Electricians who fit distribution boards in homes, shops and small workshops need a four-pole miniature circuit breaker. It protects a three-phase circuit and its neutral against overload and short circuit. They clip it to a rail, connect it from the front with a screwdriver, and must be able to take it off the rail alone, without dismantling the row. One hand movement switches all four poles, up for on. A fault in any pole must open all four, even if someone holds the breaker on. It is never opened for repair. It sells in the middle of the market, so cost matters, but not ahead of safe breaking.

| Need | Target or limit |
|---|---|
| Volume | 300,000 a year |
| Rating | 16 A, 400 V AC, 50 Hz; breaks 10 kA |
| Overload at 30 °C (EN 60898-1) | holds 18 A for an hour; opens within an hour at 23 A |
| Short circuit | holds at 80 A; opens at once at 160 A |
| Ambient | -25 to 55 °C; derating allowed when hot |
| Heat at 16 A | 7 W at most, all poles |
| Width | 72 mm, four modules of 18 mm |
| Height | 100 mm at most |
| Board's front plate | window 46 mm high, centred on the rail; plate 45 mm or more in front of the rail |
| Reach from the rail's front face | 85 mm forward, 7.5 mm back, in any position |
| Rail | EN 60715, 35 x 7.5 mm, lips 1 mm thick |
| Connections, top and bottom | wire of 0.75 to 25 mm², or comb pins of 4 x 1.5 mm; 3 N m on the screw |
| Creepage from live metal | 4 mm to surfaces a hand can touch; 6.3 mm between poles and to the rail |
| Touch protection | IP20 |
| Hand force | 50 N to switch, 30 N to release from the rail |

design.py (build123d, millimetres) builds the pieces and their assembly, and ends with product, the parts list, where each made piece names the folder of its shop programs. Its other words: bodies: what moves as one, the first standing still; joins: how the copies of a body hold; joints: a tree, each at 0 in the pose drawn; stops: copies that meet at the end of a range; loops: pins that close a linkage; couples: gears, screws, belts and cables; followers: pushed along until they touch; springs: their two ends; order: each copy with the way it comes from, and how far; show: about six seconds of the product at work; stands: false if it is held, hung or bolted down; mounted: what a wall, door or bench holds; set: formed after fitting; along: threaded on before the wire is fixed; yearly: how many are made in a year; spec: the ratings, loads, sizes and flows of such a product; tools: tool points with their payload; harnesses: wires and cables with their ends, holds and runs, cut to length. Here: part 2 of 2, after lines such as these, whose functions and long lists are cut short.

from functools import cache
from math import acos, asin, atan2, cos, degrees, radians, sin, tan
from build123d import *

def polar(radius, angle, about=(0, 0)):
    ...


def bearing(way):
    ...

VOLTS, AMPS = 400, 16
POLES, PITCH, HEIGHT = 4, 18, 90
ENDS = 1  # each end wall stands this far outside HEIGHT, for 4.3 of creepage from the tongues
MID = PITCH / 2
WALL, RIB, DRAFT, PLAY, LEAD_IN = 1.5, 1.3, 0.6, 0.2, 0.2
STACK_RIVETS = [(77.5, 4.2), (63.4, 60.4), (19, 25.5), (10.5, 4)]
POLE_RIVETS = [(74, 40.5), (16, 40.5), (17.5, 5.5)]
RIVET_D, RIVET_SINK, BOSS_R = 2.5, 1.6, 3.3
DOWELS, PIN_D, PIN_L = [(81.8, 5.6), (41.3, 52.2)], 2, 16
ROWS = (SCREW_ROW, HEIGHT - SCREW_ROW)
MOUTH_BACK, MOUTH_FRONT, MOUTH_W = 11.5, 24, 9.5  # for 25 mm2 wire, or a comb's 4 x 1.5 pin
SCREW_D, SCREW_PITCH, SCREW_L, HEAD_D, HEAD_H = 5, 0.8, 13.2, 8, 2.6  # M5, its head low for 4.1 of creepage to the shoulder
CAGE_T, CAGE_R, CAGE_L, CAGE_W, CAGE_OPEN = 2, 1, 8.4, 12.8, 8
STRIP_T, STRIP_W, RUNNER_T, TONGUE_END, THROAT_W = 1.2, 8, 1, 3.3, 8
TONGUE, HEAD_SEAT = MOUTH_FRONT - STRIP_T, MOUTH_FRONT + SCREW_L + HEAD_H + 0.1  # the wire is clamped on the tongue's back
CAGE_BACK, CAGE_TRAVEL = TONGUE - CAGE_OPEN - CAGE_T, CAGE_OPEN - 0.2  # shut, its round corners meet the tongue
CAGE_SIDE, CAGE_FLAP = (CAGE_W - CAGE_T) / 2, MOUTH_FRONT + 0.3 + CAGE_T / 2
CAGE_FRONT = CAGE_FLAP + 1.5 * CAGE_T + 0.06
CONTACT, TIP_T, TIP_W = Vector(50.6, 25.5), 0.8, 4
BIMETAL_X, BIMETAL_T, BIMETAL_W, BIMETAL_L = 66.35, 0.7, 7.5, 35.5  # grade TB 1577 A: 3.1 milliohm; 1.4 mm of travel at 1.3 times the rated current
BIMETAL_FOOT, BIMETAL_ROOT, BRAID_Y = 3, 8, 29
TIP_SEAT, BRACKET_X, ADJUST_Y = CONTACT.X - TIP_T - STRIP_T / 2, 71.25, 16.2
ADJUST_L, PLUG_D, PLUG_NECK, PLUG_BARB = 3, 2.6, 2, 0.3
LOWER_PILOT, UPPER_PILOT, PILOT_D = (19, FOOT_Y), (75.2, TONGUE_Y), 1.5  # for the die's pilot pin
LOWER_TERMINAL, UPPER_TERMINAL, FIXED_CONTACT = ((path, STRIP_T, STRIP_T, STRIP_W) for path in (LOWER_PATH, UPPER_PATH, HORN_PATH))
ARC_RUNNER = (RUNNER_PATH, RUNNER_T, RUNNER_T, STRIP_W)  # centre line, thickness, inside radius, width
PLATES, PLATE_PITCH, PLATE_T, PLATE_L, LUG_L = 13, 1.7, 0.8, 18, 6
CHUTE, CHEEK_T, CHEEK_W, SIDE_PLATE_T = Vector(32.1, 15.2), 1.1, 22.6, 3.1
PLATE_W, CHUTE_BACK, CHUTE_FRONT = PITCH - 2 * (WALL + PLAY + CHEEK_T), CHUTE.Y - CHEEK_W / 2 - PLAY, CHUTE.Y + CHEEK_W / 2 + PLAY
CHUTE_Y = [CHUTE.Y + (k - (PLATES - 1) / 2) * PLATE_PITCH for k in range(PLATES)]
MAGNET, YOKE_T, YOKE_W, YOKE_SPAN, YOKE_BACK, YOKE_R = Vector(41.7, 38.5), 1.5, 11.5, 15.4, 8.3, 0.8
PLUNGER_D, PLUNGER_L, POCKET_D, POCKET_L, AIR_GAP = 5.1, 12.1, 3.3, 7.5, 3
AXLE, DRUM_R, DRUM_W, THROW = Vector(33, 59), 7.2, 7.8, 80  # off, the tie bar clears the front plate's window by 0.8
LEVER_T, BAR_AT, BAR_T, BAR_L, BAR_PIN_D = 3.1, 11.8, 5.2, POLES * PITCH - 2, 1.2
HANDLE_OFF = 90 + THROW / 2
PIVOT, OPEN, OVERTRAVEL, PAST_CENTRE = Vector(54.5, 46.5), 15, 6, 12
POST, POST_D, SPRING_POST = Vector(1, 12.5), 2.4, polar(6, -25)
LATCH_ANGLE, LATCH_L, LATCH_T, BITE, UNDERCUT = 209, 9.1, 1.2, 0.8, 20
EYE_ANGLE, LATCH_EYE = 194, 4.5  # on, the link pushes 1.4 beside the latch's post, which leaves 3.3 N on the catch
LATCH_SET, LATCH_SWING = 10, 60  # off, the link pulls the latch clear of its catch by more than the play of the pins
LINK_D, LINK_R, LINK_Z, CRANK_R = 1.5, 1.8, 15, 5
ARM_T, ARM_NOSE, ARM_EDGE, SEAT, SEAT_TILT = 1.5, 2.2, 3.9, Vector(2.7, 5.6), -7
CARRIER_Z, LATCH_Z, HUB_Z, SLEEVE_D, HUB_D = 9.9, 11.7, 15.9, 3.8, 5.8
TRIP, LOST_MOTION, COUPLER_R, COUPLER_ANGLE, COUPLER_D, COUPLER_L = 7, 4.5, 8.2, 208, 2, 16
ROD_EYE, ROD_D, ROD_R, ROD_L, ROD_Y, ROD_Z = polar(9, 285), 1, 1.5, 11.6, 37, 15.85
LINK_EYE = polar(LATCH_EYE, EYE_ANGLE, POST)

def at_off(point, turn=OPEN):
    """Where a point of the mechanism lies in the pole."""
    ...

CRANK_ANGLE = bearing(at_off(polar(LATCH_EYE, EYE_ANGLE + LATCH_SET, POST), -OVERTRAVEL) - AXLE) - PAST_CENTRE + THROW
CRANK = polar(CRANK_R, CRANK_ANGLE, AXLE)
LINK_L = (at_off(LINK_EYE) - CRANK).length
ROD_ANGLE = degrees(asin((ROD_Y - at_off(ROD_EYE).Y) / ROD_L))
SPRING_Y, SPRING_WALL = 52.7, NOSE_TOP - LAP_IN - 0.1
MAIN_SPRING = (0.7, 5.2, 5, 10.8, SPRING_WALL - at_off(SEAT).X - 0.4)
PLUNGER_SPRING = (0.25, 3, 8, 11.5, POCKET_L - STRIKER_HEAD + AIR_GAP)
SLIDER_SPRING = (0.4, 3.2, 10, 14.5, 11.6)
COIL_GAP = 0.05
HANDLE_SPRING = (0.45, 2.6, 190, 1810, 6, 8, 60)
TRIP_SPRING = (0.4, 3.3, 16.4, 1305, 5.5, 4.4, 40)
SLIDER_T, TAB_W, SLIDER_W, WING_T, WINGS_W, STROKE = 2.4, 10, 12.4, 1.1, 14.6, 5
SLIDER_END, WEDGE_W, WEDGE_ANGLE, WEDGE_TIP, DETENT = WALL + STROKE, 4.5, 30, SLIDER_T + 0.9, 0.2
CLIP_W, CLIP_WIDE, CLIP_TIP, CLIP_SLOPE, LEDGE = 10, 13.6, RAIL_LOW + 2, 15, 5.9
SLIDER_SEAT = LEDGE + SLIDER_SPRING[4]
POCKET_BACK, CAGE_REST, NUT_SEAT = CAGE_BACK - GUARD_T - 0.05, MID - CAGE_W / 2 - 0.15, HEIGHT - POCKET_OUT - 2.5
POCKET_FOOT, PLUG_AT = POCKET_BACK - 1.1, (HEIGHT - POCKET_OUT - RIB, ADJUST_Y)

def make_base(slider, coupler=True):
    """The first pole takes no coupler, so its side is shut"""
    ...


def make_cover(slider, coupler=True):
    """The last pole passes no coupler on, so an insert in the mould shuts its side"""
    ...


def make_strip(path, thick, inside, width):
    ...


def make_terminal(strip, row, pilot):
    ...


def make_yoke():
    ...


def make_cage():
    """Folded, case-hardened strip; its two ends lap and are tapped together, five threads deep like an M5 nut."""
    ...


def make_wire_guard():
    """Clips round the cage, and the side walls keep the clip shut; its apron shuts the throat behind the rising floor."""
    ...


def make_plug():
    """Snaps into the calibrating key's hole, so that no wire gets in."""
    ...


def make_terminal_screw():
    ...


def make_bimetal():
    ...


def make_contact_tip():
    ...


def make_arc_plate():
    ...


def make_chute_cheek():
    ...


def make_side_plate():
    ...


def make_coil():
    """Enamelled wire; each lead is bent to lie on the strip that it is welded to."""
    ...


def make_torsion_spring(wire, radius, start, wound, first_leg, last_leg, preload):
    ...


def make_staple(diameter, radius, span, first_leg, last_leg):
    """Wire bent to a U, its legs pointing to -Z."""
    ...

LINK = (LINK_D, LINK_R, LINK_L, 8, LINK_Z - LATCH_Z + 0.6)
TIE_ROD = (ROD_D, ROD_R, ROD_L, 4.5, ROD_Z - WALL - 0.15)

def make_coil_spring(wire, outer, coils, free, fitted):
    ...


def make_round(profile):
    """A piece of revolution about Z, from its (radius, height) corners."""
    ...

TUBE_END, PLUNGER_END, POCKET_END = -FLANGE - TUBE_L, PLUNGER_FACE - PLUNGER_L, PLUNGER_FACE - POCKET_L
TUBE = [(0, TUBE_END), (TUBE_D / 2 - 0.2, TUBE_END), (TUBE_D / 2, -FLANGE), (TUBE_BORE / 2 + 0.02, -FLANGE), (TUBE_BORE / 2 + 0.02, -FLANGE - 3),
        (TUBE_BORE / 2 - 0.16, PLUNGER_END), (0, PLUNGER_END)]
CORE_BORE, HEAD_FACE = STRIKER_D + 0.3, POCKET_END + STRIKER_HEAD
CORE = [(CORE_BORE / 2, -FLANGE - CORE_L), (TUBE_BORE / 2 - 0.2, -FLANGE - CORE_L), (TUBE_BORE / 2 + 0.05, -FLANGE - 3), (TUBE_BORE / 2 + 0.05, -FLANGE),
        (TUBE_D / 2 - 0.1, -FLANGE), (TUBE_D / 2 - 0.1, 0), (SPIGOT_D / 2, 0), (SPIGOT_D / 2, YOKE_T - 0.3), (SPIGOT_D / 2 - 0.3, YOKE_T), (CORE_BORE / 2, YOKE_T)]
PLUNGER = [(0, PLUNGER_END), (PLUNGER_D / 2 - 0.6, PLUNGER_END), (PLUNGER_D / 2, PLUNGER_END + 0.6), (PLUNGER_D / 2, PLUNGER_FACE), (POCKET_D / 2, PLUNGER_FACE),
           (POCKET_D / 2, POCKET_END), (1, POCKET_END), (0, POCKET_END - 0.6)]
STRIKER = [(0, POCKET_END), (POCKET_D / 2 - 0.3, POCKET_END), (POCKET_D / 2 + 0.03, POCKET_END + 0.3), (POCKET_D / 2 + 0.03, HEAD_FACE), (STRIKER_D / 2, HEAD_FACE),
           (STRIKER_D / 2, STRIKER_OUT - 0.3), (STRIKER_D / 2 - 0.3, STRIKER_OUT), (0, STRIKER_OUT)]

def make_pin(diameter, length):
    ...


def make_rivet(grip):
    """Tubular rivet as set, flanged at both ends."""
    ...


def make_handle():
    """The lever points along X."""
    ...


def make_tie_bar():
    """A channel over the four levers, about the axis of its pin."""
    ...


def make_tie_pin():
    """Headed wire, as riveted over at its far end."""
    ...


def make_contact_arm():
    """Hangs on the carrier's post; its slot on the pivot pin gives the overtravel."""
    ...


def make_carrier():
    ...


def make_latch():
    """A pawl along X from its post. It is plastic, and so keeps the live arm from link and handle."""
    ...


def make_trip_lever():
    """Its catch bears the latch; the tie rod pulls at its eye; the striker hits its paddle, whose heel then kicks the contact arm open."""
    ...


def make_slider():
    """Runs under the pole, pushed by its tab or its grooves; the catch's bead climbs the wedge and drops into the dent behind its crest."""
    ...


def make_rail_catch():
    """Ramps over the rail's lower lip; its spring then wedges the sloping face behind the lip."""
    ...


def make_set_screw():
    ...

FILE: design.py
def make_nut():
    with BuildPart() as nut:  # ISO 4032 M3
        with BuildSketch():
            RegularPolygon(2.75, 6, major_radius=False)
            Circle(1.5, mode=Mode.SUBTRACT)
        extrude(amount=2.4)
    return nut.part


def spot(point, z=MID, turn=0):
    """A place in the pole, turned about the pole's width."""
    return Location((*tuple(point)[:2], z), turn)


def along_height(point, z=MID):
    """A place in the pole whose Z points up and whose X points forward."""
    return Plane((*tuple(point)[:2], z), x_dir=(0, 1, 0), z_dir=(1, 0, 0)).location


POLE = [Plane((i * PITCH, 0, ENDS), x_dir=(0, 0, 1), z_dir=(1, 0, 0)).location for i in range(POLES)]
OUTER, INNER, WIDTH = [POLE[0], POLE[-1]], POLE[1:-1], POLES * PITCH
MAIN_AT, SLIDER_AT = Vector(SPRING_WALL - MAIN_SPRING[4], SPRING_Y), Vector(LEDGE, -2)
BAR, ROD_END = polar(BAR_AT, HANDLE_OFF, AXLE), polar(ROD_L, ROD_ANGLE, at_off(ROD_EYE))
HANDLE_SPRING_Z, TRIP_SPRING_Z = 2.1, 13.75
CAGES = [spot((x, 0)) * Rot(Y=turn) for x, turn in zip(ROWS, (90, -90))]


def copies(piece, *places, poles=POLE):
    return [pole * place * piece for pole in poles for place in places or [Location()]]


if __name__ == "__main__":
    assembly = Compound(children=[
        *copies(make_base(True, coupler=False), poles=POLE[:1]),  # End base
        *copies(make_base(True), poles=POLE[-1:]),  # Outer base
        *copies(make_base(False), poles=INNER),  # Inner base
        *copies(make_cover(True, coupler=False), poles=POLE[-1:]),  # End cover
        *copies(make_cover(True), poles=POLE[:1]),  # Outer cover
        *copies(make_cover(False), poles=INNER),  # Inner cover
        *copies(make_rivet(PITCH - 2 * RIVET_SINK), *map(spot, POLE_RIVETS)),  # Pole rivet
        *copies(make_rivet(WIDTH - 2 * RIVET_SINK), *[spot(at, WIDTH / 2) for at in STACK_RIVETS], poles=POLE[:1]),  # Stack rivet
        *copies(make_pin(PIN_D, PIN_L), spot(AXLE, MID - PIN_L / 2), spot(PIVOT, MID - PIN_L / 2)),  # Pivot pin
        *copies(make_handle(), spot(AXLE, MID, HANDLE_OFF)),  # Handle
        POLE[0] * spot(BAR, WIDTH / 2, HANDLE_OFF) * make_tie_bar(),  # Tie bar
        POLE[0] * spot(BAR, WIDTH / 2) * make_tie_pin(),  # Tie pin
        *copies(make_torsion_spring(*HANDLE_SPRING), spot(AXLE, HANDLE_SPRING_Z)),  # Handle spring
        *copies(make_staple(*LINK), spot(CRANK, LINK_Z, bearing(at_off(LINK_EYE) - CRANK))),  # Link
        *copies(make_carrier(), spot(PIVOT, 0, OPEN)),  # Carrier
        *copies(make_latch(), spot(at_off(POST), LATCH_Z, OPEN + LATCH_ANGLE)),  # Latch
        *copies(make_trip_lever(), spot(PIVOT, 0, OPEN)),  # Trip lever
        *copies(make_torsion_spring(*TRIP_SPRING), spot(PIVOT, TRIP_SPRING_Z, OPEN)),  # Trip spring
        *copies(make_pin(COUPLER_D, COUPLER_L), spot(at_off(polar(COUPLER_R, COUPLER_ANGLE)), LATCH_Z + 1.6), poles=POLE[:-1]),  # Coupler
        *copies(make_contact_arm(), spot(PIVOT, MID - ARM_T / 2, OPEN)),  # Contact arm
        *copies(make_coil_spring(*MAIN_SPRING), along_height(MAIN_AT)),  # Main spring
        *copies(make_staple(*TIE_ROD), spot(at_off(ROD_EYE), ROD_Z, ROD_ANGLE)),  # Tie rod
        *copies(make_bimetal(), along_height((BIMETAL_X - BIMETAL_T / 2, BIMETAL_FOOT))),  # Bimetal
        *copies(make_terminal(UPPER_TERMINAL, ROWS[1], UPPER_PILOT), spot((0, 0))),  # Upper terminal
        *copies(make_terminal(LOWER_TERMINAL, ROWS[0], LOWER_PILOT), spot((0, 0))),  # Lower terminal
        *copies(make_strip(*ARC_RUNNER), spot((0, 0))),  # Arc runner
        *copies(make_strip(*FIXED_CONTACT), spot((0, 0))),  # Fixed contact
        *copies(make_contact_tip(), along_height(CONTACT - (TIP_T, 0))),  # Contact tip
        *copies(make_set_screw(), along_height((BRACKET_X + STRIP_T / 2 + ADJUST_L, ADJUST_Y))),  # Calibration screw
        *copies(make_nut(), along_height((NUT_SEAT - 2.4, ADJUST_Y))),  # Calibration nut
        *copies(make_plug(), along_height(PLUG_AT)),  # Calibration plug
        *copies(make_cage(), *CAGES),  # Cage
        *copies(make_wire_guard(), *CAGES),  # Wire guard
        *copies(make_terminal_screw(), *[spot((x, MOUTH_FRONT)) * Rot(X=-90) * Rot(Z=35) for x in ROWS]),  # Terminal screw
        *copies(make_yoke(), spot((0, 0))),  # Yoke
        *copies(make_coil(), along_height(MAGNET - (YOKE_SPAN / 2, 0)) * Rot(Z=-90)),  # Coil
        *copies(make_round(TUBE), along_height(MAGNET)),  # Coil tube
        *copies(make_round(CORE), along_height(MAGNET)),  # Core
        *copies(make_round(PLUNGER), along_height(MAGNET)),  # Plunger
        *copies(make_round(STRIKER), along_height(MAGNET)),  # Striker
        *copies(make_coil_spring(*PLUNGER_SPRING), along_height(MAGNET + (HEAD_FACE, 0))),  # Plunger spring
        *copies(make_arc_plate(), *[spot((CHUTE.X, y - PLATE_T / 2)) * Rot(X=-90) for y in CHUTE_Y]),  # Arc plate
        *copies(make_chute_cheek(), spot(CHUTE, MID - PLATE_W / 2 - CHEEK_T), spot(CHUTE, MID + PLATE_W / 2 + CHEEK_T) * Rot(X=180)),  # Chute cheek
        *copies(make_side_plate(), spot((0, 0), WALL + 0.05), spot((0, 0), PITCH - WALL - 0.05 - SIDE_PLATE_T)),  # Side plate
        *copies(make_slider(), spot((0, 0)), poles=OUTER),  # Rail slider
        *copies(make_rail_catch(), spot((0, 0)), poles=OUTER),  # Rail catch
        *copies(make_coil_spring(*SLIDER_SPRING), along_height(SLIDER_AT), poles=OUTER),  # Slider spring
    ])

ACROSS, UPWARD, FORWARD = [1, 0, 0], [0, 0, 1], [0, -1, 0]
LEFT, DOWN, REAR = [-1, 0, 0], [0, 0, -1], [0, 1, 0]
NUMBERS = range(1, POLES + 1)
SLIDERS = {1: 1, POLES: 2}  # pole: its slider


def poles_at(**values):
    return {f"{name.replace('_', ' ')} {n}": value for name, value in values.items() for n in NUMBERS}


def moment(seconds, handle, trip=0, latch=0, plunger=0):
    return {"move": {"handle": handle, **poles_at(trip_lever=trip, latch=latch, plunger=plunger)}, "seconds": seconds}


def collapsed(handle):
    """How far a freed latch has swung while its carrier lies on the stop."""
    reach = polar(CRANK_R, CRANK_ANGLE - handle, AXLE) - at_off(POST)
    corner = degrees(acos((reach.length ** 2 + LATCH_EYE ** 2 - LINK_L ** 2) / (2 * reach.length * LATCH_EYE)))
    return min(round(bearing(reach) % 360 + corner - EYE_ANGLE - OPEN, 1), LATCH_SWING)


def braid(n):
    """Fine copper strands from the contact arm to the bimetal; they curl round the pivot, and the arm's swing bends them to a radius of about 6, so their life is to be tested."""
    return {"name": f"Braid {n}", "after": f"Contact arm-{n}",
            "ends": {"arm": {"on": f"Contact arm-{n}", "by": "weld", "at": point(n, at_off((-2, 4.8)), 7), "out": heading(polar(1, 0), -0.5)},
                     "bimetal": {"on": f"Bimetal-{n}", "by": "weld", "at": point(n, (BIMETAL_X - 1.6, BRAID_Y), 7), "out": heading(polar(1, 100), -0.3)}},
            "runs": [["arm", 27.8, point(n, (58, 49), 4.3), point(n, (62, 42), 4), "bimetal"]],
            "wires": [[f"L{n}", "arm.1", "bimetal.1", "2.5 mm2 PTFE flex orange", AMPS]]}


def point(n, at, z=MID):
    """A point of pole n in the product's frame."""
    x, y = tuple(at)[:2]
    return [(n - 1) * PITCH + z, -y, x + ENDS]


def heading(way, z=0):
    """A direction in a pole, in the product's frame."""
    x, y = tuple(way)[:2]
    return [z, -y, x]


def each(name, n, count):
    return [f"{name}-{(n - 1) * count + k + 1}" for k in range(count)]


def shell(n, half):
    if n in SLIDERS:
        shut = 1 if half == "base" else POLES  # the pole whose half has no coupler slot
        return f"End {half}-1" if n == shut else f"Outer {half}-1"
    return f"Inner {half}-{n - 1}"


def put(copies, way=ACROSS, travel=25):
    return {"put": [copies] if isinstance(copies, str) else copies, "from": way, "travel": travel}


def group(name, first, *steps):
    return {"group": name, "steps": [{"put": [first]}, *steps]}


def terminals(n):
    return list(zip((2 * n - 1, 2 * n), ROWS))


def bodies(n):
    """The main spring rides on the arm's spigot; a coupler is a loose pin, shut in between two trip levers."""
    return {f"link {n}": [f"Link-{n}"], f"carrier {n}": [f"Carrier-{n}"], f"latch {n}": [f"Latch-{n}"], f"arm {n}": [f"Contact arm-{n}", f"Main spring-{n}"],
            f"trip lever {n}": [f"Trip lever-{n}", f"Coupler-{n}"][:1 + (n < POLES)], f"tie rod {n}": [f"Tie rod-{n}"], f"plunger {n}": [f"Plunger-{n}", f"Striker-{n}"],
            **{f"screw {k}": [f"Terminal screw-{k}"] for k, _ in terminals(n)}, **{f"cage {k}": [f"Cage-{k}", f"Wire guard-{k}"] for k, _ in terminals(n)}}


def joint(name, on, at, axis=ACROSS, kind="hinge", **more):
    return {"name": name, "type": kind, "on": on, "moves": name, "at": at, "axis": axis, **more}


def joints(n):
    return [joint(f"link {n}", "handle", point(n, CRANK, 11)), joint(f"carrier {n}", "case", point(n, PIVOT, 12)),
            joint(f"latch {n}", f"carrier {n}", point(n, at_off(POST), LATCH_Z + 0.6), range=[0, LATCH_SWING], after=poles_at(carrier=0, trip_lever=TRIP),
                  holds_by="load"),  # the catch holds it; once freed, the link's load swings it and the handle's spring draws it back
            joint(f"arm {n}", f"carrier {n}", point(n, at_off(POST)), range=[0, 5]),
            joint(f"trip lever {n}", f"carrier {n}", point(n, PIVOT, 13.5), range=[0, TRIP],
                  after={"handle": 0, **poles_at(latch=0), **{f"trip lever {k}": TRIP / 2 for k in NUMBERS if k != n}}),
            joint(f"tie rod {n}", f"trip lever {n}", point(n, at_off(ROD_EYE), 12.5)),
            joint(f"plunger {n}", "case", point(n, MAGNET + (POCKET_END, 0)), UPWARD, "slide", range=[0, AIR_GAP], after={"handle": 0, **poles_at(latch=0, trip_lever=TRIP)}),
            *[joint(f"screw {k}", "case", point(n, (x, MOUTH_FRONT + SCREW_L + 1)), REAR, range=[0, 360 * CAGE_TRAVEL / SCREW_PITCH]) for k, x in terminals(n)],
            *[joint(f"cage {k}", "case", point(n, (x, TONGUE)), FORWARD, "slide", range=[0, CAGE_TRAVEL]) for k, x in terminals(n)]]


def leg_tips(spring, centre, z, turn=0):
    """The ends of a torsion spring's legs, as (point, level)."""
    wire, radius, start, wound, first_leg, last_leg, _ = spring
    start += turn
    return ((polar(first_leg, start - 90, polar(radius, start, centre)), z),
            (polar(last_leg, start + wound + 90, polar(radius, start + wound, centre)), z + (wire + COIL_GAP) * wound / 360))


def springs(n):
    def spring(copy, a, at_a, b, at_b):
        return {"copy": copy, "from": [a, point(n, *at_a)], "to": [b, point(n, *at_b)]}
    handle, trip, seat = leg_tips(HANDLE_SPRING, AXLE, HANDLE_SPRING_Z), leg_tips(TRIP_SPRING, PIVOT, TRIP_SPRING_Z, OPEN), MAGNET + (HEAD_FACE, 0)
    return [spring(f"Main spring-{n}", f"arm {n}", [MAIN_AT], "case", [(SPRING_WALL, SPRING_Y)]),
            spring(f"Handle spring-{n}", "handle", handle[0], "case", handle[1]),
            spring(f"Trip spring-{n}", f"carrier {n}", trip[0], f"trip lever {n}", trip[1]),
            spring(f"Plunger spring-{n}", f"plunger {n}", [seat], "case", [seat + (PLUNGER_SPRING[4], 0)]),
            *[spring(f"Slider spring-{k}", "case", [SLIDER_AT], f"catch {k}", [(SLIDER_SEAT, SLIDER_AT.Y)]) for pole, k in SLIDERS.items() if pole == n]]


def joins(n):
    welds = [("Coil", "Lower terminal"), ("Coil", "Fixed contact"), ("Contact tip", "Fixed contact"), ("Bimetal", "Upper terminal"), ("Bimetal", "Arc runner")]
    return [*[[f"{a}-{n}", f"{b}-{n}", "weld"] for a, b in welds],  # resistance welds
            *[[f"Wire guard-{k}", f"Cage-{k}", "snap"] for k, _ in terminals(n)], [f"Calibration plug-{n}", shell(n, "cover"), "snap"],
            [f"Calibration screw-{n}", f"Calibration nut-{n}", "glue"],  # set once under current, then locked with lacquer
            [f"Core-{n}", f"Coil tube-{n}", "press"], [f"Striker-{n}", f"Plunger-{n}", "press"],  # backed by a rivet boss and by the spring
            *[[plate, cheek, "press"] for plate in each("Arc plate", n, PLATES) for cheek in each("Chute cheek", n, 2)],  # for handling; the case then shuts them in
            *[[rivet, shell(n, "cover"), "stake"] for rivet in each("Pole rivet", n, 3)]]


def pole_order(n):
    cheeks, sides, screws = (each(name, n, 2) for name in ("Chute cheek", "Side plate", "Terminal screw"))
    cages = [f"@cage {k}" for k, _ in terminals(n)]
    slider = [put(f"{name}-{SLIDERS[n]}") for name in ("Rail catch", "Slider spring", "Rail slider") if n in SLIDERS]
    return [*[group(f"cage {t}", f"Cage-{t}", put(f"Wire guard-{t}", REAR)) for t, _ in terminals(n)],
            group(f"chute {n}", cheeks[0], put(each("Arc plate", n, PLATES)), put(cheeks[1])),
            group(f"plunger {n}", f"Plunger-{n}", put(f"Striker-{n}", UPWARD), put(f"Plunger spring-{n}", UPWARD)),
            group(f"tube {n}", f"Coil tube-{n}", put(f"@plunger {n}", UPWARD, 30), put(f"Core-{n}", UPWARD)),
            group(f"magnet {n}", f"Fixed contact-{n}", put(f"Contact tip-{n}", UPWARD), put(f"Coil-{n}", FORWARD), put(f"Lower terminal-{n}", DOWN),
                  put(f"Yoke-{n}", FORWARD), put(f"@tube {n}", DOWN, 45), put(cages[0], DOWN), put(screws[0], FORWARD)),
            group(f"bimetal {n}", f"Upper terminal-{n}", put(f"Bimetal-{n}", DOWN), put(f"Arc runner-{n}", DOWN), put(cages[1], UPWARD), put(screws[1], FORWARD)),
            group(f"adjuster {n}", f"Calibration nut-{n}", put(f"Calibration screw-{n}", UPWARD)),
            group(f"pole {n}", shell(n, "base"), put(each("Pivot pin", n, 2)), put(sides[0]), put(f"@chute {n}"), put(f"@magnet {n}"), put(f"@bimetal {n}"),
                  *[put(f"{name}-{n}") for name in ("Contact arm", "Carrier", "Main spring")], put(f"@adjuster {n}"),
                  *[put(f"{name}-{n}") for name in ("Handle spring", "Handle", "Latch", "Trip lever", "Trip spring", "Link", "Tie rod")],
                  put(sides[1]), *slider, put(shell(n, "cover")), put(each("Pole rivet", n, 3), LEFT), put(f"Calibration plug-{n}", UPWARD))]


CASE_GREY, DARK_GREY, NATURAL = "#d9d8d4 plastic", "#55585c plastic", "#eee8d5 plastic"
FILLED, COPPER, WIRE = "PA6-GF30 V0", "copper ETP", "spring steel"
MADE = [("End base", FILLED, CASE_GREY), ("End cover", FILLED, CASE_GREY), *[(f"{side} {half}", FILLED, CASE_GREY) for side in ("Outer", "Inner") for half in ("base", "cover")],
        *[(name, FILLED, DARK_GREY) for name in ("Handle", "Tie bar", "Rail slider")],
        *[(name, "PBT-GF30 V0", NATURAL) for name in ("Carrier", "Trip lever", "Coil tube", "Striker", "Coupler")],
        ("Latch", "PPS-GF40", "#6b5a45 plastic"), ("Rail catch", "acetal (POM)", DARK_GREY), ("Wire guard", "PA6 V0", DARK_GREY), ("Calibration plug", "silicone", DARK_GREY),
        ("Chute cheek", "PA6 V0", "#9c4a3a plastic"), ("Side plate", "ceramic steatite", "#efe9dc plastic"),
        ("Upper terminal", COPPER, "tin"), ("Lower terminal", COPPER, "tin"), ("Fixed contact", COPPER, "copper"),
        ("Coil", COPPER, "copper"),  # the stock is enamelled wire, stripped at its ends
        ("Contact tip", "silver contact AgC5", "silver"),  # silver-graphite, its back free of graphite for the weld
        ("Contact arm", COPPER, "silver"), ("Bimetal", "bimetal strip steel", "steel"),
        ("Arc runner", "steel DC01", "copper"), *[(name, "steel DC01", "zinc steel") for name in ("Arc plate", "Yoke", "Cage")],
        ("Terminal screw", "bolt steel 23MnB4", "zinc steel"),
        *[(name, "cold-heading steel C10C", "zinc steel") for name in ("Core", "Plunger")],
        *[(name, "stainless steel 304", "stainless steel") for name in ("Link", "Tie rod", "Tie pin")],  # link and tie rod are hard drawn
        *[(f"{name} spring", WIRE, "steel") for name in ("Main", "Handle", "Trip", "Plunger", "Slider")]]
EXTRAS = {"Tie pin": {"set": True},
          "Terminal screw": {"threads": [{"male": True, "d": SCREW_D, "pitch": SCREW_PITCH, "from": [0, 0, 0], "to": [0, 0, SCREW_L - SCREW_PITCH]}]},
          "Cage": {"threads": [{"male": False, "d": SCREW_D, "pitch": SCREW_PITCH, "from": [0, CAGE_FLAP - CAGE_T / 2, 0], "to": [0, CAGE_FRONT, 0]}]}}

product = {
    "name": "Four-pole miniature circuit breaker",
    "yearly": 300000,
    "pieces": {**{name: {"folder": name.lower().replace(" ", "_"), "material": material, "finish": finish, **EXTRAS.get(name, {})} for name, material, finish in MADE},
               "Pivot pin": {"bought": "ISO2338 2x16"}, "Calibration screw": {"bought": "ISO4026 M3x3"}, "Calibration nut": {"bought": "ISO4032 M3"},
               "Pole rivet": {"bought": "tubular rivet 2.5 x 0.3 x 16, DIN 7340, steel", "material": "zinc steel", "finish": "zinc steel", "set": True},
               "Stack rivet": {"bought": "tubular rivet 2.5 x 0.3 x 70, DIN 7340, steel", "material": "zinc steel", "finish": "zinc steel", "set": True}},  # ordered to length
    "bodies": {"case": [],
               "handle": [*[f"Handle-{n}" for n in NUMBERS], "Tie bar-1", "Tie pin-1"],
               **{name: copies for n in NUMBERS for name, copies in bodies(n).items()},
               **{f"{name} {k}": [f"Rail {name}-{k}"] for name in ("slider", "catch") for k in SLIDERS.values()}},
    "joins": [["Tie pin-1", "Tie bar-1", "stake"], *[[f"Stack rivet-{k}", shell(POLES, "cover"), "stake"] for k in range(1, 5)], *[j for n in NUMBERS for j in joins(n)]],
    "joints": [joint("handle", "case", point(1, AXLE), LEFT, range=[0, THROW], after=poles_at(latch=0, trip_lever=0)),
               *[j for n in NUMBERS for j in joints(n)],
               *[joint(f"slider {k}", "case", point(n, (SLIDER_T / 2, MOUTH_FRONT + STROKE + 1)), REAR, "slide", range=[0, STROKE]) for n, k in SLIDERS.items()],
               *[joint(f"catch {k}", "case", point(n, (SLIDER_SEAT, -2)), DOWN, "slide", range=[0, SLIDER_T + PLAY]) for n, k in SLIDERS.items()]],
    "stops": [{"joint": "handle", "at": at, "between": ["Handle-1", shell(1, "base")]} for at in (0, THROW)],
    "loops": [loop for n in NUMBERS for loop in (
        {"between": [f"link {n}", f"latch {n}"], "at": point(n, at_off(LINK_EYE), LATCH_Z + 0.6), "axis": ACROSS},
        {"between": ["case", f"tie rod {n}"], "type": "slot", "at": point(n, ROD_END, 3), "axis": ACROSS, "along": UPWARD})],
    "couples": [{"follows": f"cage {k}", "drive": f"screw {k}", "ratio": SCREW_PITCH / 360, "between": [f"Cage-{k}", f"Terminal screw-{k}"]} for k in range(1, 2 * POLES + 1)],
    "followers": [*[{"joint": f"arm {n}", "between": [f"Contact arm-{n}", f"Contact tip-{n}"], "toward": -1} for n in NUMBERS],
                  *[{"joint": f"catch {k}", "between": [f"Rail catch-{k}", f"Rail slider-{k}"], "toward": -1} for k in SLIDERS.values()]],
    "springs": [s for n in NUMBERS for s in springs(n)],
    "harnesses": [braid(n) for n in NUMBERS],  # each is welded to arm and bimetal before these go into the base
    "order": [*[step for n in NUMBERS for step in pole_order(n)], {"put": ["@pole 1"]},
              *[step for n in NUMBERS[1:] for step in (put(f"Coupler-{n - 1}"), put(f"@pole {n}"))],
              put([f"Stack rivet-{k}" for k in range(1, 5)], LEFT, 80), put("Tie bar-1", heading(polar(1, HANDLE_OFF)), 15), put("Tie pin-1", ACROSS, 75)],
    "show": [moment(0.3, 12, latch=LATCH_SET), moment(1.7, THROW, latch=LATCH_SET), moment(1, THROW, latch=LATCH_SET, plunger=0.6),  # switched on
             moment(0.5, THROW, TRIP, LATCH_SET, 1.75), moment(0.5, THROW, TRIP, collapsed(THROW), AIR_GAP),  # a short circuit frees the latches
             *[moment(0.3, handle, TRIP, collapsed(handle)) for handle in (60, 40, 20, 0)], moment(0.8, 0)],  # the handle falls, and the catches reset
    "stands": False, "mounted": [shell(n, "base") for n in NUMBERS],  # the rail holds the hooks of both halves, and the catches
    "spec": {"volts": VOLTS, "amps": AMPS, "hz": 50, "ka": 10, "watts_lost": POLES * 1.7, "ip": 20, "celsius": [-25, 55], "grams": 515, "size": [WIDTH, 76, HEIGHT + 2 * ENDS],
             "mates": [[shell(1, "cover"), "DIN foot", point(1, (HEIGHT / 2, 0)), FORWARD], [shell(2, "base"), "comb terminal"]],
             "swap": {"pull": FORWARD, "grip": shell(POLES, "cover"), "release": "slider 1", "live": False, "tools": True},  # each slider is pushed in and stays; the unit then swings off the hook
             "work": [{"drive": "handle", "by": "finger", "out": "carrier 1", "travel": OPEN + OVERTRAVEL},
                      {"drive": "slider 1", "by": "finger", "out": "catch 1", "travel": SLIDER_T - DETENT}],
             "loads": [{"joint": "screw 1", "newton_metres": 3}]},
}
